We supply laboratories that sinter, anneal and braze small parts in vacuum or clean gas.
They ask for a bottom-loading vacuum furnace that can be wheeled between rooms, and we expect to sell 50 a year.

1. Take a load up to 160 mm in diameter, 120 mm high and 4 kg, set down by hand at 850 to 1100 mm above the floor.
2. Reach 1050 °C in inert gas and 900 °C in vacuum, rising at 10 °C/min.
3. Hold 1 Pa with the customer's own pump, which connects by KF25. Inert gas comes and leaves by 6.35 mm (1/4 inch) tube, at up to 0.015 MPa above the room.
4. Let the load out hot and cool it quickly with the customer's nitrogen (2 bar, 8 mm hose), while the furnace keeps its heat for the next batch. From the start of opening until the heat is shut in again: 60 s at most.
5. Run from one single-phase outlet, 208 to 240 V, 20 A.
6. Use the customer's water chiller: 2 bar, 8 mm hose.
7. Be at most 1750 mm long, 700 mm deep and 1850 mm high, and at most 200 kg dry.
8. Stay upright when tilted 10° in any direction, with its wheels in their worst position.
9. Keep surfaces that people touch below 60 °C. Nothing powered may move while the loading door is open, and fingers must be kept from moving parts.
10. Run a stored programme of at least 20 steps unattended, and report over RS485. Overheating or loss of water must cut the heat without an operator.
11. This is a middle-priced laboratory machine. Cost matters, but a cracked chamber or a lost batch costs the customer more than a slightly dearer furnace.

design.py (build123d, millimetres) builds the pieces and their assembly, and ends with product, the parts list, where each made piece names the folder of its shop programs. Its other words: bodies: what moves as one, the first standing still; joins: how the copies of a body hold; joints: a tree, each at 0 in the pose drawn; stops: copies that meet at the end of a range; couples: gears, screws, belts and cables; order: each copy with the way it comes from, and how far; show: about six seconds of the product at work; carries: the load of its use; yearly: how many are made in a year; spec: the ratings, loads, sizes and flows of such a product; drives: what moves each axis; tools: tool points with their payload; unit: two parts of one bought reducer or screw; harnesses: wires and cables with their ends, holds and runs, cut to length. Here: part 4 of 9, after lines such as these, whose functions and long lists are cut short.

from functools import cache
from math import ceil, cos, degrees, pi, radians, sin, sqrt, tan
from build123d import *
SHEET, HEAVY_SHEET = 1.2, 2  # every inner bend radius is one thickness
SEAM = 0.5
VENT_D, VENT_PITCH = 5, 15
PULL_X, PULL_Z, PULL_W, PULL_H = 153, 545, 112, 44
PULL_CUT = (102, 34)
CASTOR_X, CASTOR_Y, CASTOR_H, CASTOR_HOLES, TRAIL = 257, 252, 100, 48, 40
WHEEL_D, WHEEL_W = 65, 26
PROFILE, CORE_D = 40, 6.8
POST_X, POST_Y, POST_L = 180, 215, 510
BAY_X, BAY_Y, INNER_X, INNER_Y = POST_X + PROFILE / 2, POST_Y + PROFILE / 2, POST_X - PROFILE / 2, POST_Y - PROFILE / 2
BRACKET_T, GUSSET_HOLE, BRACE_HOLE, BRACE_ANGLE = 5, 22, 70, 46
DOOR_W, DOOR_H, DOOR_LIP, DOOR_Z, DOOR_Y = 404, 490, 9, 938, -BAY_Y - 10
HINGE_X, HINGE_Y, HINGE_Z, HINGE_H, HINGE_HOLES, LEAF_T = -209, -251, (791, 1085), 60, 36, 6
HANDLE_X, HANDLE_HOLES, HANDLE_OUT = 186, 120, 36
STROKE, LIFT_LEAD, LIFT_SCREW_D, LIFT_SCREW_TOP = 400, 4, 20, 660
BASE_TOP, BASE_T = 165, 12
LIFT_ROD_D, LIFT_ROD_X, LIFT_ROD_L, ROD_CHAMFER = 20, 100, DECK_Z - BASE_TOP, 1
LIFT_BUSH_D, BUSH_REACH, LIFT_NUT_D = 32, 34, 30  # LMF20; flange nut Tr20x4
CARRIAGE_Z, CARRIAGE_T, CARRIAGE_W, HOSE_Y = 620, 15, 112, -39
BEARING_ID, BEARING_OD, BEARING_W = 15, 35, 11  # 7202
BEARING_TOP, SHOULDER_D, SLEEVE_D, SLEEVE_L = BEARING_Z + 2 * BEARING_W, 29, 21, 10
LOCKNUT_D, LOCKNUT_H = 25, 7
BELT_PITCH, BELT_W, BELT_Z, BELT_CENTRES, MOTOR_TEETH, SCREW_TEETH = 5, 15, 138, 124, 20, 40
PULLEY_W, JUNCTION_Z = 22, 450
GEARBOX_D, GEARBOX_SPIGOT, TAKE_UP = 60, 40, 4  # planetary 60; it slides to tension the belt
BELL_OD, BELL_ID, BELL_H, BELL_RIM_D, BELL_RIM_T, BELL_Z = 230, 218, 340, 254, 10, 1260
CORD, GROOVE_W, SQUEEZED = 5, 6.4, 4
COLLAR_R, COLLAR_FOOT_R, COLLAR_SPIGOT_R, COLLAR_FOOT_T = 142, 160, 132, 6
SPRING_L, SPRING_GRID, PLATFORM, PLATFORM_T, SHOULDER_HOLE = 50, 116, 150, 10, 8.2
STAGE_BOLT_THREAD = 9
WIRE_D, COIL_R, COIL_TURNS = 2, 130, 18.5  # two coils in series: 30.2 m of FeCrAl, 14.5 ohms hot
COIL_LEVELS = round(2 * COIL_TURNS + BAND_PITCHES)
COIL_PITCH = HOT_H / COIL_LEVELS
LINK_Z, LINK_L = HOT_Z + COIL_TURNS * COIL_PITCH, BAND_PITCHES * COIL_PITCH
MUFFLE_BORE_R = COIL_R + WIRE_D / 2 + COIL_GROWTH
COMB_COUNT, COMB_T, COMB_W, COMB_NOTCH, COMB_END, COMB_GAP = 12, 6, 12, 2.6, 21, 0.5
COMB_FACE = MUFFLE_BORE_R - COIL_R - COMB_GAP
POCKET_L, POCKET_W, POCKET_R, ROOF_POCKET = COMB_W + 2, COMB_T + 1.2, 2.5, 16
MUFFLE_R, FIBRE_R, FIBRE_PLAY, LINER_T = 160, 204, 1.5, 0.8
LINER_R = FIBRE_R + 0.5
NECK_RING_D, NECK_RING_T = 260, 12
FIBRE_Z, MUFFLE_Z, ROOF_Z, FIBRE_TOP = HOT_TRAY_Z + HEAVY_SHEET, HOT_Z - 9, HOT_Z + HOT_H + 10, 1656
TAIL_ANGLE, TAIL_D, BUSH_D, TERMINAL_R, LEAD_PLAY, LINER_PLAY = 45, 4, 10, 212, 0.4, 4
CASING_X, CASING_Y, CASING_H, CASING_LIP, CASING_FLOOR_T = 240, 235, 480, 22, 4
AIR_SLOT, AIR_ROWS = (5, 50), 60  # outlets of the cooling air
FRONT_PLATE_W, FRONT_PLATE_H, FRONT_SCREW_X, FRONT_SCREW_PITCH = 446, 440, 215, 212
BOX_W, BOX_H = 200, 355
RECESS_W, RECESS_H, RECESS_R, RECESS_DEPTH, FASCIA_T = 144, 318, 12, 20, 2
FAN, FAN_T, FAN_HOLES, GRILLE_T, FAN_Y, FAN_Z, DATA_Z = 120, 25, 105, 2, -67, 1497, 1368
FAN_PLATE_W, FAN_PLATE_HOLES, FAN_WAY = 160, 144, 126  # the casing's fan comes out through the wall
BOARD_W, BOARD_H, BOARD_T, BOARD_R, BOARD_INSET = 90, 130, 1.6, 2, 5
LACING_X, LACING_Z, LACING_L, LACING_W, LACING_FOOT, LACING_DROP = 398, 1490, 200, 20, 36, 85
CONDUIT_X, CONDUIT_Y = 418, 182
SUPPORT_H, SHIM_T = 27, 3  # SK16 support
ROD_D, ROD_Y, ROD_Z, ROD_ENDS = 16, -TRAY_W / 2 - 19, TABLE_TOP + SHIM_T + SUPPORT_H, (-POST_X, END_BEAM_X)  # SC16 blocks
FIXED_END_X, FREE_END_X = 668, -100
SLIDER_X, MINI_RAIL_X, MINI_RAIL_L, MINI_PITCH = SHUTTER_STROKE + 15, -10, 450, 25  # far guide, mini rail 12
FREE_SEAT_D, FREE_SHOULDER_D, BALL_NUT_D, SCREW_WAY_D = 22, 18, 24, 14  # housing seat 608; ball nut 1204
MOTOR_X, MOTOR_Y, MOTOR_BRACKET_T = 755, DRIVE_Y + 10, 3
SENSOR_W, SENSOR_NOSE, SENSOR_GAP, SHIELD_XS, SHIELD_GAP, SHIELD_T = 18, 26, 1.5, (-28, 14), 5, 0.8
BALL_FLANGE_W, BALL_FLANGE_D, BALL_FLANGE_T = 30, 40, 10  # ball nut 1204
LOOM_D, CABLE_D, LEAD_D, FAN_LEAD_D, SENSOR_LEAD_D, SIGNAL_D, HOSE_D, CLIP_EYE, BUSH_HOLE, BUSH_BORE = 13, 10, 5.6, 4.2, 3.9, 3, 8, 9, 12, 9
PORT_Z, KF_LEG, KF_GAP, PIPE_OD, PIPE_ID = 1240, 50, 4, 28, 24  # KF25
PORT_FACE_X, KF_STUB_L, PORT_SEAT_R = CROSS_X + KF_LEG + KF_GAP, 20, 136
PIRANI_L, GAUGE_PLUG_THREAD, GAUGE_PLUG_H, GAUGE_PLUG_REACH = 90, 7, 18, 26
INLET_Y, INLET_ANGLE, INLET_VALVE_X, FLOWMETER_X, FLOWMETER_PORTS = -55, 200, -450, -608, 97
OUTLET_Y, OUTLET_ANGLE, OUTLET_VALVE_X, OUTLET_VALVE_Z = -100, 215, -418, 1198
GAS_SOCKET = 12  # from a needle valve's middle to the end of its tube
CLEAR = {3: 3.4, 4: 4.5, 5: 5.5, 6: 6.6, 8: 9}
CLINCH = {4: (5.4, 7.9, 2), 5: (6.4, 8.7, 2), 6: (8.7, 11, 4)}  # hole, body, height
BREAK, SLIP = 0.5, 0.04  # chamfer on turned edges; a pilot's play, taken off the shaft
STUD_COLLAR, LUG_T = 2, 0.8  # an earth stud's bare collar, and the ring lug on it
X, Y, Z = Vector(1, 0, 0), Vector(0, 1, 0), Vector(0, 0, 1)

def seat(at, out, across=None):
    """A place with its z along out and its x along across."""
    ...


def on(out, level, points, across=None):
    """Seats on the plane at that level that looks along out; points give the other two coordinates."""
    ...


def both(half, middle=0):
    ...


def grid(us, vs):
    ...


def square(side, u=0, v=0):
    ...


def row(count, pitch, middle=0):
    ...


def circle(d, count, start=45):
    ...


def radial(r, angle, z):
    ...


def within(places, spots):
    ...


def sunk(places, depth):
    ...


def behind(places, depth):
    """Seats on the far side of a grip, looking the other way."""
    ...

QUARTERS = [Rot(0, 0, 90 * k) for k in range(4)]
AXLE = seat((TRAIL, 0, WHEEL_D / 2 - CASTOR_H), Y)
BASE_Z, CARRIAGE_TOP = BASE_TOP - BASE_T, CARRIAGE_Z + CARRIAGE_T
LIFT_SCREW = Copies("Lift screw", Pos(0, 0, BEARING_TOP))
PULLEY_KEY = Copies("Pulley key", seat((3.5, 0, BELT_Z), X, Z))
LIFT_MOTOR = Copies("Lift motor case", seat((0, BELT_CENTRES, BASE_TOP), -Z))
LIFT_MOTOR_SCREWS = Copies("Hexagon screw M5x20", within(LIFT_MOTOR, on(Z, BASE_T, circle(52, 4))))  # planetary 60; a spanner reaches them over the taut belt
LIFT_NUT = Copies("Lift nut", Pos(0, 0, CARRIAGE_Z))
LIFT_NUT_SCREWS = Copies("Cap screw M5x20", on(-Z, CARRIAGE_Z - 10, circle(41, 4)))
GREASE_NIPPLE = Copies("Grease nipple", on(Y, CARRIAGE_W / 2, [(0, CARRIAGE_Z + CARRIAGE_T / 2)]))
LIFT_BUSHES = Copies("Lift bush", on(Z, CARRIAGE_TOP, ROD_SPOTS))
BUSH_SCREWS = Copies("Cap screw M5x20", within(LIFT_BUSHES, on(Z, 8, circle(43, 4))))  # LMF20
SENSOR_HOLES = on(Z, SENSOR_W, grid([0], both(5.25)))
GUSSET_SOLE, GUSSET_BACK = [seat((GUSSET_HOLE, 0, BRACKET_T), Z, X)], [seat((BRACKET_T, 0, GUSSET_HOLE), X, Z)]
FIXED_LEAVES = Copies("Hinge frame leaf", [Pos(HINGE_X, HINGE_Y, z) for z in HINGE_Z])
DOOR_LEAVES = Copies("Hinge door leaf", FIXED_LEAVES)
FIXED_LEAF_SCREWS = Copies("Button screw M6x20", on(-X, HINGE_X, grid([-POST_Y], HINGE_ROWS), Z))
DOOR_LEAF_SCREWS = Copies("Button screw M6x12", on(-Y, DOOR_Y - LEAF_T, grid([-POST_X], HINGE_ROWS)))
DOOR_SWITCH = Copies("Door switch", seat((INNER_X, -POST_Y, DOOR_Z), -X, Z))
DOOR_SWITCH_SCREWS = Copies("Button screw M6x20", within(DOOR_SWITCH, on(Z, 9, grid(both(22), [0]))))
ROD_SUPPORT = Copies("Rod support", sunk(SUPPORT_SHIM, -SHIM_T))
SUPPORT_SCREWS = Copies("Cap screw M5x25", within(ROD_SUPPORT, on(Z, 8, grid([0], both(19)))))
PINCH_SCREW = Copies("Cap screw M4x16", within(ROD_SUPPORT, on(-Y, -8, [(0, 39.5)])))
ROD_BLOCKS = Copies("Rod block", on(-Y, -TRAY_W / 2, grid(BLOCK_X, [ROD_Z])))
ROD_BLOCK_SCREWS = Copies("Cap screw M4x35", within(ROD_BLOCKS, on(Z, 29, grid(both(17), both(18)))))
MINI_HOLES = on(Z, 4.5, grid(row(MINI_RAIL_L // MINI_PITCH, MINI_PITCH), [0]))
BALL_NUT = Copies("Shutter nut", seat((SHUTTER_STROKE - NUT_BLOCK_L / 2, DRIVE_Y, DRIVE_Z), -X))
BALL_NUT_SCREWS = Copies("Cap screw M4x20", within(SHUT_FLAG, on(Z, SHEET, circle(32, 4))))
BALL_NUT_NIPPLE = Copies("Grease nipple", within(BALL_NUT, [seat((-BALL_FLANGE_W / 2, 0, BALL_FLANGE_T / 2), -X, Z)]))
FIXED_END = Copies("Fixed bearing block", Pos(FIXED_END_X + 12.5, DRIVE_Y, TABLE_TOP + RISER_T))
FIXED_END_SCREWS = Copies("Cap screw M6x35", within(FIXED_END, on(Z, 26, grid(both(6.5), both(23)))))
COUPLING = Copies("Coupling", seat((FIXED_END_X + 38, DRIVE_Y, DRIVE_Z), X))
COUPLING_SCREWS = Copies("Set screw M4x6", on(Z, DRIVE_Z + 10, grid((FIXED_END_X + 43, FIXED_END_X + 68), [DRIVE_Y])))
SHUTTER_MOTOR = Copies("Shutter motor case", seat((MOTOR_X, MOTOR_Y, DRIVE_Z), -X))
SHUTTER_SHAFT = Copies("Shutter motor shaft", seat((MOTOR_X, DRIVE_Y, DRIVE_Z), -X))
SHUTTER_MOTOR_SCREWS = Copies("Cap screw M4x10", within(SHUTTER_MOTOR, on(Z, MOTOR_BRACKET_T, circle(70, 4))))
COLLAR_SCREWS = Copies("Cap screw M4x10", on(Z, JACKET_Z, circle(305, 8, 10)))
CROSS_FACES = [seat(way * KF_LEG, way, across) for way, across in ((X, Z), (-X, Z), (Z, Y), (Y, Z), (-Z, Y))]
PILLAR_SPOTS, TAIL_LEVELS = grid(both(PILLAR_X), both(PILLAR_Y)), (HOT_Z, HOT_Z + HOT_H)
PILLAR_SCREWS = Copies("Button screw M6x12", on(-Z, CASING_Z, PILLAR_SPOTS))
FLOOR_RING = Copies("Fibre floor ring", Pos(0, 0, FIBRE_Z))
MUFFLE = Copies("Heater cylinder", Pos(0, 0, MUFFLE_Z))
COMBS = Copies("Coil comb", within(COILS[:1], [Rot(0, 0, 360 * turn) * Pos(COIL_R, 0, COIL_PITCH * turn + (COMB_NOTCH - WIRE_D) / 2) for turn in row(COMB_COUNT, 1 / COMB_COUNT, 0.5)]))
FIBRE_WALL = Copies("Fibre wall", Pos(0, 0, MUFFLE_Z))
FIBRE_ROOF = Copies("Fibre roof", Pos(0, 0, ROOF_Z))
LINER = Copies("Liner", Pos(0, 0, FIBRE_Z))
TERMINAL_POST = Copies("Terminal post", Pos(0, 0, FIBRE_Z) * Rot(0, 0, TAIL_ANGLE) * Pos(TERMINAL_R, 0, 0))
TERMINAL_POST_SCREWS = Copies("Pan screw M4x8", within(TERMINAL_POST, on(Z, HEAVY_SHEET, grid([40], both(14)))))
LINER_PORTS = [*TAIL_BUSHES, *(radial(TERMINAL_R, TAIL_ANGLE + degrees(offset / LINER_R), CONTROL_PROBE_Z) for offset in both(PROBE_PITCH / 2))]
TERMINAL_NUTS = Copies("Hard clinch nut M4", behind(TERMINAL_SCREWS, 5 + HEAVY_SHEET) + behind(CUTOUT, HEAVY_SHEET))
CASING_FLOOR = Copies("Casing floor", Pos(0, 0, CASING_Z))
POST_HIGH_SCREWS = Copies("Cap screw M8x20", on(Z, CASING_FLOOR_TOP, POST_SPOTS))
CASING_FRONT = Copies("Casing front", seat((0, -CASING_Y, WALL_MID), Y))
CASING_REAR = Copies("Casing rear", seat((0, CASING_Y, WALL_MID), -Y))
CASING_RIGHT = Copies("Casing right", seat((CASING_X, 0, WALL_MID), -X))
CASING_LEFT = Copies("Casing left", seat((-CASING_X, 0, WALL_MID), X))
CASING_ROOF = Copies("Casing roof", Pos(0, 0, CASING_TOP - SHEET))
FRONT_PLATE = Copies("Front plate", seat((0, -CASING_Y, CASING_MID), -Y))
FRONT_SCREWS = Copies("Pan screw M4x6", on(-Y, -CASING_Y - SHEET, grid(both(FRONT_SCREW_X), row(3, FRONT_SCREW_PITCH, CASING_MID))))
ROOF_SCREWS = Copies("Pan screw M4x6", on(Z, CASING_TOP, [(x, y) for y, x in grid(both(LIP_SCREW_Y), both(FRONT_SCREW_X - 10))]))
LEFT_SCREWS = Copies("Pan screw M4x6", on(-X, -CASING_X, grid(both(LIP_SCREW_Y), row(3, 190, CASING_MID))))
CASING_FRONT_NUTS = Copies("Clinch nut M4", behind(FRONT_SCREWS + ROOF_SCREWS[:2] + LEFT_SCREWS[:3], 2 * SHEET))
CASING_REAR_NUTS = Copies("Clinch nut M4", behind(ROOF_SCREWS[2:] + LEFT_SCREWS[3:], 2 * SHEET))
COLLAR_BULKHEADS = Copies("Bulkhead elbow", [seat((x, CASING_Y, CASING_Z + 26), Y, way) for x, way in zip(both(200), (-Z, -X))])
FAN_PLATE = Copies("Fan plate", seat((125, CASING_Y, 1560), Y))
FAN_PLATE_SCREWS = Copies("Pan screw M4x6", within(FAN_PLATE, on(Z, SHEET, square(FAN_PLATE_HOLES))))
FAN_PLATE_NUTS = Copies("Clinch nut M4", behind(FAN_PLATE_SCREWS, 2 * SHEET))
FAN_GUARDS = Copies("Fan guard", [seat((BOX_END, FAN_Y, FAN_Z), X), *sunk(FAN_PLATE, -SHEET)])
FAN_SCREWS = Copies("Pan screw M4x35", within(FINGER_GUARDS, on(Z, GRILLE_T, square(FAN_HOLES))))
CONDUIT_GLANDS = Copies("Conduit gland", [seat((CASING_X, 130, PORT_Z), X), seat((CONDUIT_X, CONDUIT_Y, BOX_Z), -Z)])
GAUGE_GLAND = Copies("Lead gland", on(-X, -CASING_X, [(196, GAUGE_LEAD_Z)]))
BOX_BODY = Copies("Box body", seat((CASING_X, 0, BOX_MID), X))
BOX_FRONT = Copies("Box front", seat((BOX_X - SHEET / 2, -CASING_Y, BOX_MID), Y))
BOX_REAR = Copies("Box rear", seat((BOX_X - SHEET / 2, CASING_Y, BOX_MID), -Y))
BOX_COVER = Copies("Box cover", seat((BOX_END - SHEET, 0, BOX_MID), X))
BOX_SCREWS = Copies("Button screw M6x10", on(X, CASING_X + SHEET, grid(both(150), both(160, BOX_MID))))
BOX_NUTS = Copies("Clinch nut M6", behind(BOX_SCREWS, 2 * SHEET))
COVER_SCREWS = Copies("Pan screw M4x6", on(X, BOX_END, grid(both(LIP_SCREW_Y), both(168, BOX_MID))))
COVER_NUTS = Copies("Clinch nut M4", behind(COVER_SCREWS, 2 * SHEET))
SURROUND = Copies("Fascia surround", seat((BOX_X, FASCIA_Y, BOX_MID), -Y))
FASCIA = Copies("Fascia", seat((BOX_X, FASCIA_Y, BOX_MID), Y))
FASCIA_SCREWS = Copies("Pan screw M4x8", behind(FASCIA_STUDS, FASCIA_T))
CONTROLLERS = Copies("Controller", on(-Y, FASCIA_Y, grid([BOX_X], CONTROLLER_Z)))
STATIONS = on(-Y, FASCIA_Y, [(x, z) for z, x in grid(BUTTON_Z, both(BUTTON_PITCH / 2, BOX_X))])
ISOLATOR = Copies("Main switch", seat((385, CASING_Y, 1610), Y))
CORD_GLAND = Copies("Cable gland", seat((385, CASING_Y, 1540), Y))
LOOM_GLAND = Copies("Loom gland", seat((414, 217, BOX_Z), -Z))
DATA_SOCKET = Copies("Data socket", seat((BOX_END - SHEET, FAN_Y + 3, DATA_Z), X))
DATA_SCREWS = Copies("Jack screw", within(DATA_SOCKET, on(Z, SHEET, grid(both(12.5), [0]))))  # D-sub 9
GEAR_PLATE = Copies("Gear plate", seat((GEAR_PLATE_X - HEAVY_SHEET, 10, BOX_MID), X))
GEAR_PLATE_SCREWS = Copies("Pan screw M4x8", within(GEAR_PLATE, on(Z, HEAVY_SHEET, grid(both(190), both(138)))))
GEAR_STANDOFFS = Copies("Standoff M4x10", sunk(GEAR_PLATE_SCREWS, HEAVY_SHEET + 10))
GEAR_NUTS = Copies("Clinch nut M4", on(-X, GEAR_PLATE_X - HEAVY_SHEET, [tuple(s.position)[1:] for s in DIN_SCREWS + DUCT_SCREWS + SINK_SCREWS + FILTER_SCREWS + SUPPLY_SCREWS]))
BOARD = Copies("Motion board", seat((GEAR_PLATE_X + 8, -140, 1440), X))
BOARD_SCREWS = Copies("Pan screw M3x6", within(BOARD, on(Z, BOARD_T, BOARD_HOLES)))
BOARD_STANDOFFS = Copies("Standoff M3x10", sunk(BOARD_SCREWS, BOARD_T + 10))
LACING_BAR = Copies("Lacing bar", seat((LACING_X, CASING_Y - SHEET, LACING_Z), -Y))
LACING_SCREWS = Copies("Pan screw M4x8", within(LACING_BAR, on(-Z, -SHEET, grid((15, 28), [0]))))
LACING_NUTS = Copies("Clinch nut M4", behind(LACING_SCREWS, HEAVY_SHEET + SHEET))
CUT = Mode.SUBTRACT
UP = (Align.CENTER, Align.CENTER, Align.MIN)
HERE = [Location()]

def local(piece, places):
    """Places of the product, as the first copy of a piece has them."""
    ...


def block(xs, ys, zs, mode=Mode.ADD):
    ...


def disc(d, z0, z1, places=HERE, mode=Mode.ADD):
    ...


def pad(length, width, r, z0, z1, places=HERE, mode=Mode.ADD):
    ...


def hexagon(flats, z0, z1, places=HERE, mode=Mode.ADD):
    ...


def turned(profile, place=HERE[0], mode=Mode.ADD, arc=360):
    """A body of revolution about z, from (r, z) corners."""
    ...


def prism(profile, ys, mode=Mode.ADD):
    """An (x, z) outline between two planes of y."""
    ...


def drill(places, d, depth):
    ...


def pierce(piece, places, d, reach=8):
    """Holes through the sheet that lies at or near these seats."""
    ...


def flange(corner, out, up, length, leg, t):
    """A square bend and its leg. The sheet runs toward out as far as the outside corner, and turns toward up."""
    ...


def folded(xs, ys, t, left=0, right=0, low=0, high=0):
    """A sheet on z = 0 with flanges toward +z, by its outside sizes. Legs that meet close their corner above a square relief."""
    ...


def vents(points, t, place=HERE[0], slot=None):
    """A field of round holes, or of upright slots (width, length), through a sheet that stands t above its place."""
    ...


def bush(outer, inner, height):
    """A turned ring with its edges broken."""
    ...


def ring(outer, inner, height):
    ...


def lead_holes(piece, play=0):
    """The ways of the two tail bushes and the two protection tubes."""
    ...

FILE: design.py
def comb_pocket(piece, comb, z0, z1):
    """Takes one end of a comb, between two heights in the furnace."""
    middle = comb * Pos(COMB_FACE - COMB_W / 2, 0, -comb.position.Z)
    pad(POCKET_L, POCKET_W, POCKET_R, z0, z1, local(piece, [middle]), CUT)


def make_fibre_neck_ring():
    """Shuts the gap round the bell against draught, and shades the cushion O-ring from the heater."""
    return ring(NECK_RING_D, BELL_OD + 3, NECK_RING_T)


def make_fibre_floor_ring():
    """The combs stand in its pockets, whose floors rise with the winding."""
    with BuildPart() as p:
        add(ring(2 * FIBRE_R, BELL_OD + 6, MUFFLE_Z - FIBRE_Z))
        for comb in COMBS:
            comb_pocket(FLOOR_RING, comb, comb.position.Z - COMB_END, MUFFLE_Z)
    return p.part


def make_heater_cylinder():
    with BuildPart() as p:
        add(ring(2 * MUFFLE_R, 2 * MUFFLE_BORE_R, ROOF_Z - MUFFLE_Z))
        lead_holes(MUFFLE)
    return p.part


def make_fibre_wall():
    with BuildPart() as p:
        add(ring(2 * FIBRE_R, 2 * (MUFFLE_R + FIBRE_PLAY), ROOF_Z - MUFFLE_Z))
        lead_holes(FIBRE_WALL, LEAD_PLAY)
    return p.part


def make_fibre_roof():
    """The combs' heads slide in its pockets as they grow."""
    with BuildPart() as p:
        disc(2 * FIBRE_R, 0, FIBRE_TOP - ROOF_Z)
        for comb in COMBS:
            comb_pocket(FIBRE_ROOF, comb, ROOF_Z, ROOF_Z + ROOF_POCKET)
    return p.part


def make_heater_coil():
    with BuildPart() as p:
        with BuildLine() as path:
            turns = [Helix(COIL_PITCH, min(1, COIL_TURNS - k) * COIL_PITCH, COIL_R, center=(0, 0, k * COIL_PITCH)) for k in range(ceil(COIL_TURNS))]
        with BuildSketch(Plane(turns[0] @ 0, x_dir=X, z_dir=turns[0] % 0)):
            Circle(WIRE_D / 2)
        sweep(path=path.wire(), is_frenet=True)
    return p.part


def make_coil_link():
    """Joins the two coils across the unwound band; their ends are welded into its notches."""
    with BuildPart() as p:
        disc(TAIL_D, 0, LINK_L)
        disc(WIRE_D, -TAIL_D, TAIL_D, on(Y, 0, grid([0], (0, LINK_L))), CUT)
    return p.part


def make_coil_comb():
    """Let into floor ring and roof, without cement. It keeps the turns between its spine and the wall, and they slide outward as they heat."""
    span = (COIL_LEVELS - 1) * COIL_PITCH
    notches = [z for z in row(COIL_LEVELS, COIL_PITCH, span / 2) if abs(z - span / 2) > (LINK_L - COIL_PITCH) / 2]
    with BuildPart() as p:
        with BuildSketch(Plane.XZ):
            with Locations((COMB_FACE - COMB_W / 2, span / 2)):
                RectangleRounded(COMB_W, span + 2 * COMB_END, 1)
            with Locations(*grid([COMB_FACE], notches)):
                SlotCenterToCenter(2 * COMB_FACE, COMB_NOTCH, mode=CUT)
        extrude(amount=COMB_T / 2, both=True)
    return p.part


def make_heater_tail():
    """It brings 5 W to its terminal, which runs near 150 C in the fan's air."""
    with BuildPart() as p:
        disc(TAIL_D, COIL_R - TERMINAL_R, 12)
        disc(WIRE_D, -TAIL_D, TAIL_D, [seat((0, 0, COIL_R - TERMINAL_R), X)], CUT)  # the wire is welded into this notch
    return p.part


def make_tail_bush():
    with BuildPart() as p:
        disc(BUSH_D, COIL_R + 8 - TERMINAL_R, 0)
        drill(HERE, TAIL_D + 0.4, TERMINAL_R)
    return p.part


def make_liner():
    with BuildPart() as p:
        add(ring(2 * (LINER_R + LINER_T), 2 * LINER_R, FIBRE_TOP - FIBRE_Z))
        drill(local(LINER, LINER_PORTS), BUSH_D + LINER_PLAY, TERMINAL_R / 2)
    return p.part


def make_terminal_post():
    t, width = HEAVY_SHEET, 50
    with BuildPart() as p:
        block((-t, 0), both(width / 2), (2 * t, TAIL_LEVELS[1] + 25 - FIBRE_Z))
        flange((-t, 0, 0), -Z, X, width, 52, t)
        lead_holes(TERMINAL_POST, LEAD_PLAY)
        pierce(TERMINAL_POST, TERMINAL_NUTS, CLINCH[4][0])
        pierce(TERMINAL_POST, TERMINAL_POST_SCREWS, CLEAR[4])
    return p.part


# ---------------------------------------------------------------- casing

WALL_YS = both((CASING_H - SHEET) / 2)


def lip_notches(places):
    """Room at a corner for a neighbour's lip and its bend."""
    with Locations(*places):
        Box(2 * (CASING_LIP - SHEET + SEAM), 2 * (2 * SHEET + SEAM), 10, mode=CUT)


def make_casing_floor():
    half_x, half_y = CASING_X - SHEET, CASING_Y - SHEET
    with BuildPart() as p:
        block(both(half_x), both(half_y), (0, CASING_FLOOR_T))
        lip_notches(on(Z, 0, grid([-half_x], both(half_y)), Y))
        disc(2 * COLLAR_SPIGOT_R + 0.6, 0, CASING_FLOOR_T, mode=CUT)
        drill(local(CASING_FLOOR, COLLAR_SCREWS), 4, 12)
        pierce(CASING_FLOOR, POST_HIGH_SCREWS, CLEAR[8])
        pierce(CASING_FLOOR, PILLAR_SCREWS, CLEAR[6])
    return p.part


def make_casing_front():
    with BuildPart() as p:
        folded((-CASING_X, CASING_X - SHEET), WALL_YS, SHEET, right=CASING_LIP, high=CASING_LIP)
        pad(FRONT_PLATE_W - 36, FRONT_PLATE_H - 36, 6, -SHEET, 0, local(CASING_FRONT, FRONT_PLATE), CUT)  # service opening
        pierce(CASING_FRONT, CASING_FRONT_NUTS, CLINCH[4][0], 3)
    return p.part


def fan_opening(piece):
    pierce(piece, FAN_GUARDS, FAN - 6, 2)
    pierce(piece, sunk(FAN_SCREWS, FAN_T + GRILLE_T), CLEAR[4], 2)


def make_casing_rear():
    with BuildPart() as p:
        folded((SHEET - CASING_X, CASING_X), WALL_YS, SHEET, left=CASING_LIP, high=CASING_LIP)
        pierce(CASING_REAR, CASING_REAR_NUTS + FAN_PLATE_NUTS, CLINCH[4][0], 3)
        pierce(CASING_REAR, COLLAR_BULKHEADS, 16.5)
        pad(FAN_WAY, FAN_WAY, 8, -SHEET, 0, local(CASING_REAR, FAN_PLATE), CUT)
    return p.part


def make_fan_plate():
    """Carries the fan that blows room air in between the two skins."""
    with BuildPart() as p:
        pad(FAN_PLATE_W, FAN_PLATE_W, 5, 0, SHEET)
        pierce(FAN_PLATE, FAN_PLATE_SCREWS, CLEAR[4])
        fan_opening(FAN_PLATE)
    return p.part


def make_casing_right():
    half = CASING_Y - SHEET
    with BuildPart() as p:
        block(both(half), WALL_YS, (0, SHEET))
        lip_notches(on(Z, 0, grid(both(half), WALL_YS[1:])))
        pierce(CASING_RIGHT, BOX_NUTS, CLINCH[6][0])
        pierce(CASING_RIGHT, CONDUIT_GLANDS, 25.5)
    return p.part


def make_casing_left():
    with BuildPart() as p:
        block(both(CASING_Y), WALL_YS, (0, SHEET))
        pierce(CASING_LEFT, LEFT_SCREWS, CLEAR[4])
        pierce(CASING_LEFT, GAUGE_GLAND, 16.5)
        pierce(CASING_LEFT, on(X, -CASING_X, [(0, PORT_Z)]), 41)
        pierce(CASING_LEFT, on(X, -CASING_X, [(INLET_Y, PORT_Z)]), 8)
        pad(8, 38, 3, 0, SHEET, local(CASING_LEFT, on(X, -CASING_X, [(OUTLET_Y, PORT_Z - 14)])), CUT)
        vents(grid(row(8, VENT_PITCH, -140), row(4, AIR_ROWS, -50)), SHEET, slot=AIR_SLOT)  # across the liner from the fan
    return p.part


def make_casing_roof():
    with BuildPart() as p:
        pad(2 * CASING_X, 2 * CASING_Y, 1, 0, SHEET)
        pierce(CASING_ROOF, ROOF_SCREWS, CLEAR[4])
        vents(grid(row(9, VENT_PITCH), row(2, AIR_ROWS)), SHEET, slot=AIR_SLOT)  # the air that leaves here has swept the liner's top
    return p.part


def make_front_plate():
    with BuildPart() as p:
        pad(FRONT_PLATE_W, FRONT_PLATE_H, 2, 0, SHEET)
        pierce(FRONT_PLATE, FRONT_SCREWS, CLEAR[4])
    return p.part


# ---------------------------------------------------------------- control box

BOX_XS = both((BOX_W - SHEET) / 2)

def make_box_body():
    half, depth = CASING_Y - SHEET, BOX_W - SHEET
    with BuildPart() as p:
        folded(both(half), both(BOX_H / 2), SHEET, low=depth, high=depth)
        lip_notches([seat((x, y, depth), Y) for x, y in grid(both(half), both(BOX_H / 2))])
        pierce(BOX_BODY, BOX_SCREWS, CLEAR[6])
        pierce(BOX_BODY, GEAR_STANDOFFS, 7.1)
        pierce(BOX_BODY, CONDUIT_GLANDS[1:], 25.5)
        pierce(BOX_BODY, LOOM_GLAND, 20.5)
    return p.part


def make_box_front():
    with BuildPart() as p:
        folded(BOX_XS, both(BOX_H / 2), SHEET, left=CASING_LIP)
        pad(RECESS_W, RECESS_H, RECESS_R, 0, 30, local(BOX_FRONT, SURROUND), CUT)
        pierce(BOX_FRONT, COVER_NUTS, CLINCH[4][0])
    return p.part


def make_box_rear():
    with BuildPart() as p:
        folded(BOX_XS, both(BOX_H / 2), SHEET, right=CASING_LIP)
        pierce(BOX_REAR, COVER_NUTS, CLINCH[4][0])
        pierce(BOX_REAR, ISOLATOR, 22.5)  # 22 hole
        pierce(BOX_REAR, CORD_GLAND, 16.5)
        pierce(BOX_REAR, LACING_SCREWS, CLEAR[4])
        vents(grid(row(12, 10), (-120, -65, -10)), SHEET, slot=(4, 45))
    return p.part


def make_box_cover():
    with BuildPart() as p:
        pad(2 * CASING_Y, BOX_H, 1, 0, SHEET)
        pierce(BOX_COVER, COVER_SCREWS, CLEAR[4])
        fan_opening(BOX_COVER)
        pad(19, 11, 2, 0, SHEET, local(BOX_COVER, DATA_SOCKET), CUT)
        pierce(BOX_COVER, DATA_SCREWS, 3.2)
    return p.part


def make_fascia_surround():
    t = HEAVY_SHEET
    with BuildPart() as p:
        pad(RECESS_W + 2 * t, RECESS_H + 2 * t, RECESS_R + t, 0, RECESS_DEPTH)
        pad(RECESS_W, RECESS_H, RECESS_R, 0, RECESS_DEPTH, mode=CUT)
        block(both(SEAM / 2), (-RECESS_H, 0), (0, RECESS_DEPTH), CUT)
    return p.part


def make_fascia():
    with BuildPart() as p:
        pad(RECESS_W + 34, RECESS_H + 6, 3, 0, FASCIA_T)
        pad(92.4, 45.4, 0.5, -FASCIA_T, 0, local(FASCIA, CONTROLLERS), CUT)  # cutout 92 x 45
        pierce(FASCIA, STATIONS, 22.5)  # 22 hole
        pierce(FASCIA, FASCIA_SCREWS, CLEAR[4])
    return p.part


def make_motion_board():
    """Fuses, reversing relays and the interlock of lift, shutter and door."""
    with BuildPart() as p:
        pad(BOARD_W, BOARD_H, BOARD_R, 0, BOARD_T)
        pierce(BOARD, BOARD_SCREWS, 3.2)
    return p.part


def make_gear_plate():
    with BuildPart() as p:
        pad(400, 296, 4, 0, HEAVY_SHEET)
        pierce(GEAR_PLATE, GEAR_PLATE_SCREWS, CLEAR[4])
        pierce(GEAR_PLATE, GEAR_NUTS, CLINCH[4][0])
        pierce(GEAR_PLATE, BOARD_STANDOFFS, 4.2)
    return p.part


def make_lacing_bar():
    """Carries the looms across the box to their glands."""
    with BuildPart() as p:
        folded((0, LACING_FOOT), both(LACING_W / 2), HEAVY_SHEET, left=LACING_L)
        pad(LACING_W, LACING_DROP, 4, 0, HEAVY_SHEET, local(LACING_BAR, on(X, LACING_X, [(CONDUIT_Y, LACING_Z - LACING_DROP / 2)])))
        pierce(LACING_BAR, LACING_NUTS, CLINCH[4][0])
    return p.part


# ---------------------------------------------------------------- bought: fasteners and seals


def cap_screw(m, length):
    head, key = {3: (5.5, 2.5), 4: (7, 3), 5: (8.5, 4), 6: (10, 5), 8: (13, 6)}[m]
    with BuildPart() as p:
        disc(m, -length, 0)
        disc(head, 0, m)
        hexagon(key, 0.45 * m, m, mode=CUT)
    return p.part


def button_screw(m, length):
    head, height, key = {6: (10.5, 3.3, 4), 8: (14, 4.4, 5)}[m]
    with BuildPart() as p:
        disc(head, 0, height)
        fillet(p.edges().sort_by(Axis.Z)[-1], 0.85 * height)
        disc(m, -length, 0)
        hexagon(key, 0.4 * height, height, mode=CUT)
    return p.part


def pan_screw(m, length):
    head, height = {3: (5.6, 2.4), 4: (8, 3.1)}[m]
    with BuildPart() as p:
        disc(head, 0, height)
        fillet(p.edges().sort_by(Axis.Z)[-1], height / 2)
        disc(m, -length, 0)
        block(both(m / 2), both(0.4), (0.4 * height, height), CUT)
        block(both(0.4), both(m / 2), (0.4 * height, height), CUT)
    return p.part


def countersunk_screw(m, length):
    with BuildPart() as p:
        turned([(0, 0), (1.12 * m, 0), (m / 2, -0.62 * m), (m / 2, -length), (0, -length)])
        hexagon(5, -3.5, 0, mode=CUT)
    return p.part


def set_screw(m, length):
    with BuildPart() as p:
        disc(m, -length, 0)
        hexagon(m / 2, -2.3, 0, mode=CUT)
    return p.part


def hexagon_screw(m, length):
    flats, head = {5: (8, 3.5), 6: (10, 4)}[m]
    with BuildPart() as p:
        hexagon(flats, 0, head)
        disc(m, -length, 0)
    return p.part


def make_grease_nipple():
    with BuildPart() as p:
        turned([(0, -5.5), (3, -5.5), (3, 3), (2.2, 5), (2.2, 6.5), (3.25, 8), (2.2, 10.5), (0, 10.5)])
        hexagon(7, 0, 3)
        disc(2, -5.5, 9, mode=CUT)
    return p.part


def make_earth_stud():
    with BuildPart() as p:
        disc(9, 0, STUD_COLLAR)
        disc(4, 0, 12)
    return p.part


def make_earth_screw():
    """A stud with a collar, screwed into the frame."""
    with BuildPart() as p:
        hexagon(9, 0, STUD_COLLAR)
        disc(4, -8, 12)
    return p.part


def make_flange_nut():
    with BuildPart() as p:
        disc(9, 0, 1)
        hexagon(7, 1, 4.5)
        Hole(2)
    return p.part


def nut(m, flats, height):
    with BuildPart() as p:
        hexagon(flats, 0, height)
        disc(m, 0, height, mode=CUT)
    return p.part


def clinch_nut(m):
    shank, body, height = CLINCH[m]
    with BuildPart() as p:
        turned([(m / 2, -0.9), (shank / 2, -0.9), (shank / 2, 0), (body / 2, 0), (body / 2, height), (m / 2, height)])
    return p.part


def slot_nut(m):
    """Slot nut I8, under the profile's face at z = 0."""
    half = [(3.9, -3), (3.9, -4.5), (8, -4.5), (8, -9), (5.5, -11.5)]
    with BuildPart() as p:
        with BuildSketch(Plane.YZ):
            Polygon(*half, *((-y, z) for y, z in reversed(half)), align=None)
        extrude(amount=10, both=True)
        drill(HERE, m, 12)
    return p.part


def o_ring(mean_r):
    with BuildPart() as p:
        Torus(mean_r, CORD / 2)
    return p.part


def make_shoulder_screw():
    shoulder, tip = -SPRING_L - PLATFORM_T, -SPRING_L - PLATFORM_T - STAGE_BOLT_THREAD
    with BuildPart() as p:
        turned([(0, 6), (6.5, 6), (6.5, 0), (4, 0), (4, shoulder), (3, shoulder), (3, tip), (0, tip)])
        hexagon(4, 2.5, 6, mode=CUT)
    return p.part


def make_bearing_locknut():
    with BuildPart() as p:
        add(bush(LOCKNUT_D, BEARING_ID, LOCKNUT_H))
        with PolarLocations(LOCKNUT_D / 2, 4):
            Box(4, 4, LOCKNUT_H, align=UP, mode=CUT)
    return p.part


def make_guard_screw():
    with BuildPart() as p:
        turned([(0, -12), (3, -12), (3, 0), (6, 0), (6, 7), (5, 7), (5, 8), (6, 8), (6, 15), (5, 16), (0, 16)])
        hexagon(5, 12, 16, mode=CUT)
    return p.part


def make_jack_screw():
    with BuildPart() as p:
        hexagon(4.8, 0, 5)
        disc(3, -5, 0)
        disc(2.4, 1, 5, mode=CUT)
    return p.part


def make_tie_rod():
    with BuildPart() as p:
        disc(6, -385, 0)
    return p.part


def gland(thread, flats, length, bore):
    with BuildPart() as p:
        turned([(0, -9), (thread / 2, -9), (thread / 2, 6), (flats / 2, 6), (flats / 2, length - 2), (flats / 2 - 2, length), (0, length)])
        hexagon(flats, 0, 4)
        disc(bore, -9, length, mode=CUT)
    return p.part


# ---------------------------------------------------------------- bought: cabinet, frame and door hardware


def make_castor_plate():
    with BuildPart() as p:
        pad(64, 64, 6, -3, 0)
        turned([(0, -3), (23, -3), (23, -9), (6, -9), (6, -12.1), (9, -12.1), (9, -14), (0, -14)])
        drill(on(Z, 0, square(CASTOR_HOLES)), CLEAR[6], 3)
    return p.part


def castor_fork(brake):
    inside, outside, axle_z = WHEEL_W / 2 + 0.5, WHEEL_W / 2 + 3, AXLE.position.Z
    with BuildPart() as p:
        prism([(-20, -9), (22, -9), (22, -22), (29, -27), (TRAIL + 14, -29), (TRAIL + 11, axle_z), (TRAIL - 4, axle_z - 10), (TRAIL - 18, axle_z - 10), (-20, -38)], both(outside))
        disc(22, -outside, outside, [AXLE])
        if brake:
            prism([(TRAIL + 5, -29), (TRAIL + 46, -33), (TRAIL + 46, -27), (TRAIL + 48, -27), (TRAIL + 50, -60), (TRAIL + 55, -63.5), (TRAIL + 54, -65.5), (TRAIL + 48, -62),
                   (TRAIL + 38, -56), (TRAIL + 5, -44)], both(outside))
            block((TRAIL + 20, TRAIL + 46), both(inside), (-45, -20), CUT)
        prism([(-25, -12), (20, -12), (20, -24), (27, -30), (TRAIL + 46, -36), (TRAIL + 47.5, -60), (TRAIL + 47.5, -90), (-25, -90)], both(inside), CUT)
        disc(46, -12, -9)
        disc(12.1, -12, -9, mode=CUT)
        disc(8, -outside, outside, [AXLE])
        disc(13, outside, outside + 3, [AXLE] + behind([AXLE], 0))
    return p.part


def make_castor_wheel():
    with BuildPart() as p:
        Cylinder(WHEEL_D / 2, WHEEL_W)
        fillet(p.edges().filter_by(GeomType.CIRCLE), 4)
        Hole(4.05)
    return p.part


def make_recessed_pull():
    with BuildPart() as p:
        pad(PULL_W, PULL_H, 3, 0, 2.5)
        chamfer(p.edges().group_by(Axis.Z)[-1], 1.5)
        pad(PULL_CUT[0] - 0.4, PULL_CUT[1] - 0.4, 2, -15, 0)
        for s in (-1, 1):
            edge = s * PULL_CUT[0] / 2
            prism([(edge - s, -SHEET), (edge + s * 0.6, -SHEET), (edge - s, -9)], both(6))  # barbs
        with BuildSketch(Plane.YZ) as scoop:
            with Locations((-1, 2.5)):
                Rectangle(28, 16, align=(Align.CENTER, Align.MAX))
            fillet(scoop.vertices().group_by(Axis.Y)[0], 10)
        extrude(amount=PULL_CUT[0] / 2 - 1.7, both=True, mode=CUT)
    return p.part


def make_gusset():
    with BuildPart() as p:
        prism([(0, 0), (PROFILE, 0), (PROFILE, BRACKET_T), (BRACKET_T, PROFILE), (0, PROFILE)], both(18))
        block((BRACKET_T, PROFILE), both(14.5), (BRACKET_T, PROFILE), CUT)
        drill(GUSSET_SOLE + GUSSET_BACK, CLEAR[8], BRACKET_T)
    return p.part


def make_rail_cap():
    with BuildPart() as p:
        pad(PROFILE, PROFILE, 4, 0, 4)
        disc(CORE_D - 0.6, -10, 0)
        for z in row(3, 3, -5):
            disc(CORE_D + 0.04, z - 0.5, z + 0.5)
    return p.part


def cable_bush(hole, bore, grip):
    """Four barbed fingers catch behind a sheet that is grip thick."""
    r, way, tip = hole / 2, bore / 2, -grip - 4
    with BuildPart() as p:
        turned([(way, tip), (r - 0.5, tip), (r + 0.4, -grip), (r - 0.05, -grip), (r - 0.05, 0), (r + 1.5, 0), (r + 1.5, 1.5), (way + 0.5, 1.5), (way, 1)])
        for across in QUARTERS[:2]:
            pad(hole + 2, 1.2, 0.2, tip, 0, [across], CUT)
    return p.part


def make_cable_clip():
    with BuildPart() as p:
        pad(12, 24, 2, 0, CLIP_EYE + 5)
        turned([(0, 0), (4, 0), (4, -4.5), (4.6, -4.5), (3.2, -11), (0, -11)])  # split peg for slot I8
        for way in QUARTERS[:2]:
            pad(10, 1.6, 0.5, -11, 0, [way], CUT)
        disc(LEAD_D, -6, 6, [seat((0, 0, CLIP_EYE), X)], CUT)
    return p.part


def make_hinge_frame_leaf():
    post, slot = -BAY_X - HINGE_X, -POST_Y - HINGE_Y
    with BuildPart() as p:
        block((0, LEAF_T), (0, slot + 12), both(HINGE_H / 2))
        block((0, post), both(12, slot), both(HINGE_H / 2))
        block((0, LEAF_T), (0, 7), both(HINGE_H / 2), CUT)
        block((-5, 2), (0, 12), both(HINGE_H / 4))
        disc(13, -HINGE_H / 4, HINGE_H / 4)
        disc(6, -HINGE_H / 2, HINGE_H / 2)
        drill(local(FIXED_LEAVES, FIXED_LEAF_SCREWS), CLEAR[6], post)
    return p.part


def make_hinge_door_leaf():
    with BuildPart() as p:
        block((0, 44), (0, LEAF_T), both(HINGE_H / 2))
        fillet(p.edges().filter_by(Axis.Y).group_by(Axis.X)[-1], 4)
        disc(13, -HINGE_H / 2, HINGE_H / 2)
        disc(14, -HINGE_H / 4 - 0.1, HINGE_H / 4, mode=CUT)
        disc(6.1, -HINGE_H / 2, HINGE_H / 2, mode=CUT)
        drill(local(DOOR_LEAVES, DOOR_LEAF_SCREWS), CLEAR[6], LEAF_T)
    return p.part


def make_door_handle():
    with BuildPart() as p:
        with BuildSketch(Plane.XZ):
            RectangleRounded(HANDLE_HOLES + 8, 2 * HANDLE_OUT, 16)
            RectangleRounded(HANDLE_HOLES - 8, 2 * HANDLE_OUT - 16, 8, mode=CUT)
            split(bisect_by=Plane.ZX)
        extrude(amount=7, both=True)
        fillet([e for f in p.faces().filter_by(Axis.Y) for e in f.edges() if e.center().Z > 1], 2.5)
        disc(4, 0, 10, on(Z, 0, grid(both(HANDLE_HOLES / 2), [0])), CUT)
    return p.part


def make_door_switch():
    nose = DOOR_Y + SHEET + POST_Y
    with BuildPart() as p:
        pad(60, 24, 3, 0, 9)
        block(both(14), (nose, 12), (0, 18))
        drill(local(DOOR_SWITCH, DOOR_SWITCH_SCREWS), CLEAR[6], 9)
    return p.part


# ---------------------------------------------------------------- bought: drives and guides


def make_lift_screw():
    journal_end, pulley_end, top = (z - BEARING_TOP for z in (BASE_Z - 1, BELT_Z - PULLEY_W / 2, LIFT_SCREW_TOP))
    with BuildPart() as p:
        turned([(0, pulley_end), (6, pulley_end), (6, journal_end), (BEARING_ID / 2, journal_end), (BEARING_ID / 2, 0), (LIFT_SCREW_D / 2, 0),
                (LIFT_SCREW_D / 2, top - 2), (LIFT_SCREW_D / 2 - 2, top), (0, top)])
        add(local(LIFT_SCREW, PULLEY_KEY)[0] * make_pulley_key(), mode=CUT)
    return p.part


def make_pulley_key():
    with BuildPart() as p:
        with BuildSketch():
            SlotOverall(16, 4)
        extrude(amount=4)
    return p.part


def make_lift_nut():
    with BuildPart() as p:
        turned([(LIFT_SCREW_D / 2 + 0.05, -10), (26, -10), (26, 0), ((LIFT_NUT_D - SLIP) / 2, 0), ((LIFT_NUT_D - SLIP) / 2, 30), (LIFT_SCREW_D / 2 + 0.05, 30)])
        drill(local(LIFT_NUT, LIFT_NUT_SCREWS), CLEAR[5], 10)
        drill(local(LIFT_NUT, GREASE_NIPPLE), 3, CARRIAGE_W / 2)
    return p.part


def make_lift_bush():
    with BuildPart() as p:
        turned([(LIFT_ROD_D / 2 + 0.02, 8), (27, 8), (27, 0), (LIFT_BUSH_D / 2, 0), (LIFT_BUSH_D / 2, -BUSH_REACH), (LIFT_ROD_D / 2 + 0.02, -BUSH_REACH)])
        drill(local(LIFT_BUSHES, BUSH_SCREWS), CLEAR[5], 8)
    return p.part


def pulley_d(teeth):
    return BELT_PITCH * teeth / pi - 1.14  # timing pulley 5M


def pulley(teeth, bore, key, key_top, flanged):
    outside = pulley_d(teeth)
    with BuildPart() as p:
        with BuildSketch():
            Circle(outside / 2)
            with PolarLocations(outside / 2 - 0.55, teeth):
                Circle(1.55, mode=CUT)
        extrude(amount=PULLEY_W / 2, both=True)
        if flanged:
            disc(outside + 5, PULLEY_W / 2 - 2, PULLEY_W / 2, HERE + behind(HERE, 0))
        Hole(bore / 2)
        block((0, key_top), both(key / 2), both(PULLEY_W / 2), CUT)
        disc(4, 0, outside, [seat((0, 0, 0), -X)], CUT)
    return p.part


def make_lift_belt():
    large, small = pulley_d(SCREW_TEETH) / 2, pulley_d(MOTOR_TEETH) / 2
    lean = (large - small) / BELT_CENTRES
    side = sqrt(1 - lean**2)
    with BuildPart() as p:
        for back, mode in ((1.7, Mode.ADD), (0, CUT)):
            a, b = large + back, small + back
            with BuildSketch():
                with BuildLine():
                    low = ThreePointArc((-a * side, a * lean), (0, -a), (a * side, a * lean))
                    high = ThreePointArc((b * side, BELT_CENTRES + b * lean), (0, BELT_CENTRES + b), (-b * side, BELT_CENTRES + b * lean))
                    Line(low @ 1, high @ 0)
                    Line(high @ 1, low @ 0)
                make_face()
            extrude(amount=BELT_W / 2, both=True, mode=mode)
    return p.part


def make_lift_motor_case():
    with BuildPart() as p:
        turned([(7.05, 3), (GEARBOX_SPIGOT / 2, 3), (GEARBOX_SPIGOT / 2, 0), (GEARBOX_D / 2, 0), (GEARBOX_D / 2, -58),
                (34, -58), (34, -180), (30, -186), (0, -186), (0, -20), (7.05, -20)])
        drill(local(LIFT_MOTOR, sunk(LIFT_MOTOR_SCREWS, BASE_T)), 5, 10)
    return p.part


def make_lift_motor_shaft():
    with BuildPart() as p:
        disc(14, -20, 35)
        block((0, 9), both(2.5), (12, 33))
    return p.part


def make_limit_sensor():
    with BuildPart() as p:
        pad(34, SENSOR_W, 1.5, 0, SENSOR_W, [Pos(SENSOR_NOSE - 17, 0)])
        drill(SENSOR_HOLES, CLEAR[3], SENSOR_W)
    return p.part


def make_rod_support():
    with BuildPart() as p:
        block(both(8), both(24), (0, 8))
        block(both(8), both(12.5), (0, 46))
        disc(ROD_D, -8, 8, [seat((0, 0, SUPPORT_H), X)], CUT)
        block(both(8), both(0.75), (30, 46), CUT)
        drill(local(ROD_SUPPORT, SUPPORT_SCREWS), CLEAR[5], 8)
        pinch = local(ROD_SUPPORT, PINCH_SCREW)
        drill(pinch, 4, 22)
        drill(pinch, CLEAR[4], 8)
        disc(7.5, 0, 5, pinch, CUT)
    return p.part


def make_rod_block():
    half = [(25, 0), (25, 9), (23, 11), (23, 29), (13.5, 29), (13.5, 33), (9, 38.5)]
    bush = [seat((0, 0, 19), X)]
    with BuildPart() as p:
        with BuildSketch(Plane.YZ):
            Polygon(*half, *((-y, z) for y, z in reversed(half)), align=None)
        extrude(amount=22, both=True)
        disc(ROD_D + 0.04, -22, 22, bush, CUT)
        disc(28, 18.5, 22, bush + behind(bush, 0), CUT)
        drill(local(ROD_BLOCKS, ROD_BLOCK_SCREWS), 4.3, 29)
    return p.part


def make_mini_rail():
    with BuildPart() as p:
        block(both(MINI_RAIL_L / 2), both(6), (0, 8))
        for y in both(6):
            block(both(MINI_RAIL_L / 2), both(1, y), (4.5, 6.5), CUT)
        drill(MINI_HOLES, 3.5, 5)
        disc(6, 0, 4, MINI_HOLES, CUT)
    return p.part


def make_mini_block():
    with BuildPart() as p:
        block(both(22.5), both(13.5), (3, 13))
        block(both(22.5), both(6.03), (3, 8.03), CUT)
        for y in both(6):
            block(both(22.5), both(0.97, y), (4.53, 6.47))
        drill(on(Z, 13, square(20)), 3, 4)
    return p.part


def make_shutter_screw():
    free = FREE_END_X - FIXED_END_X
    with BuildPart() as p:
        turned([(0, free - 10), (4, free - 10), (4, free), (6, free), (6, 0), (5, 0), (5, 36), (4, 36), (4, 51), (0, 51)])  # screw end 10
    return p.part


def make_shutter_nut():
    with BuildPart() as p:
        disc(BALL_FLANGE_D, 0, BALL_FLANGE_T)
        block(both(BALL_FLANGE_W / 2), both(BALL_FLANGE_D / 2), (0, BALL_FLANGE_T), Mode.INTERSECT)
        disc(BALL_NUT_D, -30, 0)
        Hole(6.05)
        drill(local(BALL_NUT, BALL_NUT_SCREWS), CLEAR[4], SHEET + BALL_FLANGE_T)
        drill(local(BALL_NUT, BALL_NUT_NIPPLE), 6, 6.5)
        drill(local(BALL_NUT, BALL_NUT_NIPPLE), 2, 10)
    return p.part


def make_fixed_bearing_block():
    thickness, nose, screws, axis = 25, 5, local(FIXED_END, FIXED_END_SCREWS), [seat((0, 0, 22), X)]
    with BuildPart() as p:
        block(both(thickness / 2), both(30), (0, 32.5))
        block((-thickness / 2, thickness / 2 + nose), both(17), (5, 39))
        disc(15.1, -20, 20, axis, CUT)
        disc(20.1, -4.05, 4.05, axis, CUT)
        drill(screws, CLEAR[6], 30)
        disc(10.8, 0, 15, screws, CUT)
    return p.part


def make_fixed_bearing_race():
    """The turning inside of the bearing block: spacers and inner rings."""
    bore, middle, length = 10, 12.5, 36
    with BuildPart() as p:
        disc(15, 0, length)
        disc(20, middle - 4, middle + 4)
        disc(bore, 0, length, mode=CUT)
    return p.part


def make_free_bearing_inner():
    with BuildPart() as p:
        turned([(4, 0), (6.1, 0), (6.1, 1.5), (9.5, 1.5), (9.5, 5.5), (6.1, 5.5), (6.1, 7), (4, 7)])  # with its ball track
    return p.part


def make_free_bearing_outer():
    with BuildPart() as p:
        turned([(11, 0), (6.15, 0), (6.15, 1.45), (9.55, 1.45), (9.55, 5.55), (6.15, 5.55), (6.15, 7), (11, 7)])
    return p.part


def make_coupling():
    with BuildPart() as p:
        turned([(4, 0), (14, 0), (14, 11), (12.5, 11), (12.5, 14), (14, 14), (14, 21), (12.5, 21), (12.5, 24), (14, 24), (14, 35), (4, 35)])
        disc(4, -8, 5, local(COUPLING, COUPLING_SCREWS), CUT)
    return p.part


def make_shutter_motor_case():
    shaft = local(SHUTTER_MOTOR, SHUTTER_SHAFT)
    with BuildPart() as p:
        pad(60, 60, 4, -40, 0)
        disc(58, -110, -40)
        disc(18, 0, 3, shaft)
        disc(8.1, -15, 3, shaft, CUT)
        drill(local(SHUTTER_MOTOR, sunk(SHUTTER_MOTOR_SCREWS, MOTOR_BRACKET_T)), 4, 10)
    return p.part


def make_shutter_motor_shaft():
    with BuildPart() as p:
        disc(8, -15, 32)
    return p.part


# ---------------------------------------------------------------- bought: vacuum, gas and water

KF_SLOPE = tan(radians(15))


def kf_port(place, length):
    """A KF25 flange whose face lies on the place, with its neck reaching back."""
    turned([(0, 0), (20, 0), (20, -3), (PIPE_OD / 2, -3 - 6 * KF_SLOPE), (PIPE_OD / 2, -length), (0, -length)], place)
    drill([place], 26.2, 2.5)


def make_port_flange():
    with BuildPart() as p:
        kf_port(HERE[0], KF_STUB_L)
        drill(HERE, PIPE_ID, KF_STUB_L)
    return p.part


def make_gauge_cross():
    with BuildPart() as p:
        Box(32, 32, 32)
        for face in CROSS_FACES:
            kf_port(face, KF_LEG - 16)
        drill(CROSS_FACES[:1], PIPE_ID, 2 * KF_LEG)
        drill(CROSS_FACES[2:], 16, KF_LEG - 8)
    return p.part


def make_centring_ring():
    with BuildPart() as p:
        turned([(12, -4), (13, -4), (13, -KF_GAP / 2), (14, -KF_GAP / 2), (14, KF_GAP / 2), (13, KF_GAP / 2), (13, 4), (12, 4)])
    return p.part


def make_flange_clamp_half():
    mouth, root = KF_GAP / 2 + 3 + 4 * KF_SLOPE, KF_GAP / 2 + 3 - 2 * KF_SLOPE
    with BuildPart() as p:
        turned([(16, -9), (27, -9), (27, 9), (16, 9), (16, mouth), (22, root), (22, -root), (16, -mouth)], arc=180)
        for s, d in ((1, CLEAR[4]), (-1, 4)):
            block((s * 24, s * 37), (0, 8), both(6))
            drill(on(Y, 8, [(s * 32, 0)]), d, 8)
        block(both(40), (0, 1), both(9), CUT)
    return p.part


def make_dial_gauge():
    dial = [seat((0, 0, 70), -X)]
    with BuildPart() as p:
        kf_port(Rot(180, 0, 0), 18)
        hexagon(14, 18, 44)
        disc(63, -14, 14, dial)
        disc(57, 12, 14, dial, CUT)
        pad(4, 0.6, 0.2, 11.8, 12, within(dial, [Rot(0, 0, angle) * Pos(24, 0) for angle in row(11, 27, 90)]), CUT)
        pad(28, 1.5, 0.5, 12, 13, within(dial, [Rot(0, 0, 117) * Pos(7, 0)]))  # pointer, at room pressure
        disc(6, 0, 30, mode=CUT)
    return p.part


def make_pirani_gauge():
    with BuildPart() as p:
        kf_port(Rot(180, 0, 0), 30)
        pad(42, 42, 5, 30, PIRANI_L)
        disc(8, PIRANI_L, PIRANI_L + GAUGE_PLUG_THREAD)  # M8 socket
        disc(16, 0, 28, mode=CUT)
    return p.part


def make_gauge_plug():
    with BuildPart() as p:
        disc(11, 0, GAUGE_PLUG_H)
        pad(12, 12, 2, GAUGE_PLUG_H - 7, GAUGE_PLUG_H + 6)
        turned([(0, 0), (5.5, 0), (5.5, GAUGE_PLUG_REACH - 6), (4, GAUGE_PLUG_REACH), (0, GAUGE_PLUG_REACH)], seat((0, 0, GAUGE_PLUG_H), X))
        disc(8, 0, GAUGE_PLUG_THREAD + 1, mode=CUT)
    return p.part


def make_relief_valve():
    with BuildPart() as p:
        kf_port(Rot(180, 0, 0), 18)
        hexagon(24, 18, 28)
        disc(22, 28, 54)
        chamfer(p.edges().sort_by(Axis.Z)[-1], 2)
        disc(10, 0, 26, mode=CUT)
        drill([radial(11, angle, 35) for angle in range(0, 360, 90)], 5, 5)
    return p.part


def make_angle_valve():
    inlet, outlet = seat(X * KF_LEG, X), seat(-Z * KF_LEG, -Z)
    along = [seat((0, 0, 0), X)]
    with BuildPart() as p:
        pad(48, 48, 6, -56, 24, along)
        for face in (inlet, outlet):
            kf_port(face, KF_LEG - 24)
        drill([inlet, outlet], PIPE_ID, KF_LEG - 10)
        disc(36, -40, 20, along, CUT)
        disc(10, -56, 0, along, CUT)
    return p.part


def make_angle_valve_knob():
    """Knob, stem and poppet, shut on the seat."""
    with BuildPart() as p:
        turned([(0, -76), (16, -76), (16, -70), (5, -70), (5, 1), (24, 1), (24, 20), (22, 42), (19, 46), (0, 46)])
        disc(8, 20, 46, on(Z, 0, circle(50, 8)), CUT)
    return p.part


def needle_valve(ports, tubes):
    """With compression nuts; the stem comes down along z."""
    ends = [seat((0, 0, 0), way) for way in ports]
    with BuildPart() as p:
        Box(18, 18, 18)
        hexagon(14, 9, 18)
        disc(11, 9, 13, ends)
        hexagon(14.3, 13, 24, ends)
        for end, tube in zip(ends, tubes):
            disc(tube, GAS_SOCKET, 24, [end], CUT)
        disc(3.5, 0, GAS_SOCKET, ends, CUT)
        disc(5, -2.5, 18, mode=CUT)
    return p.part
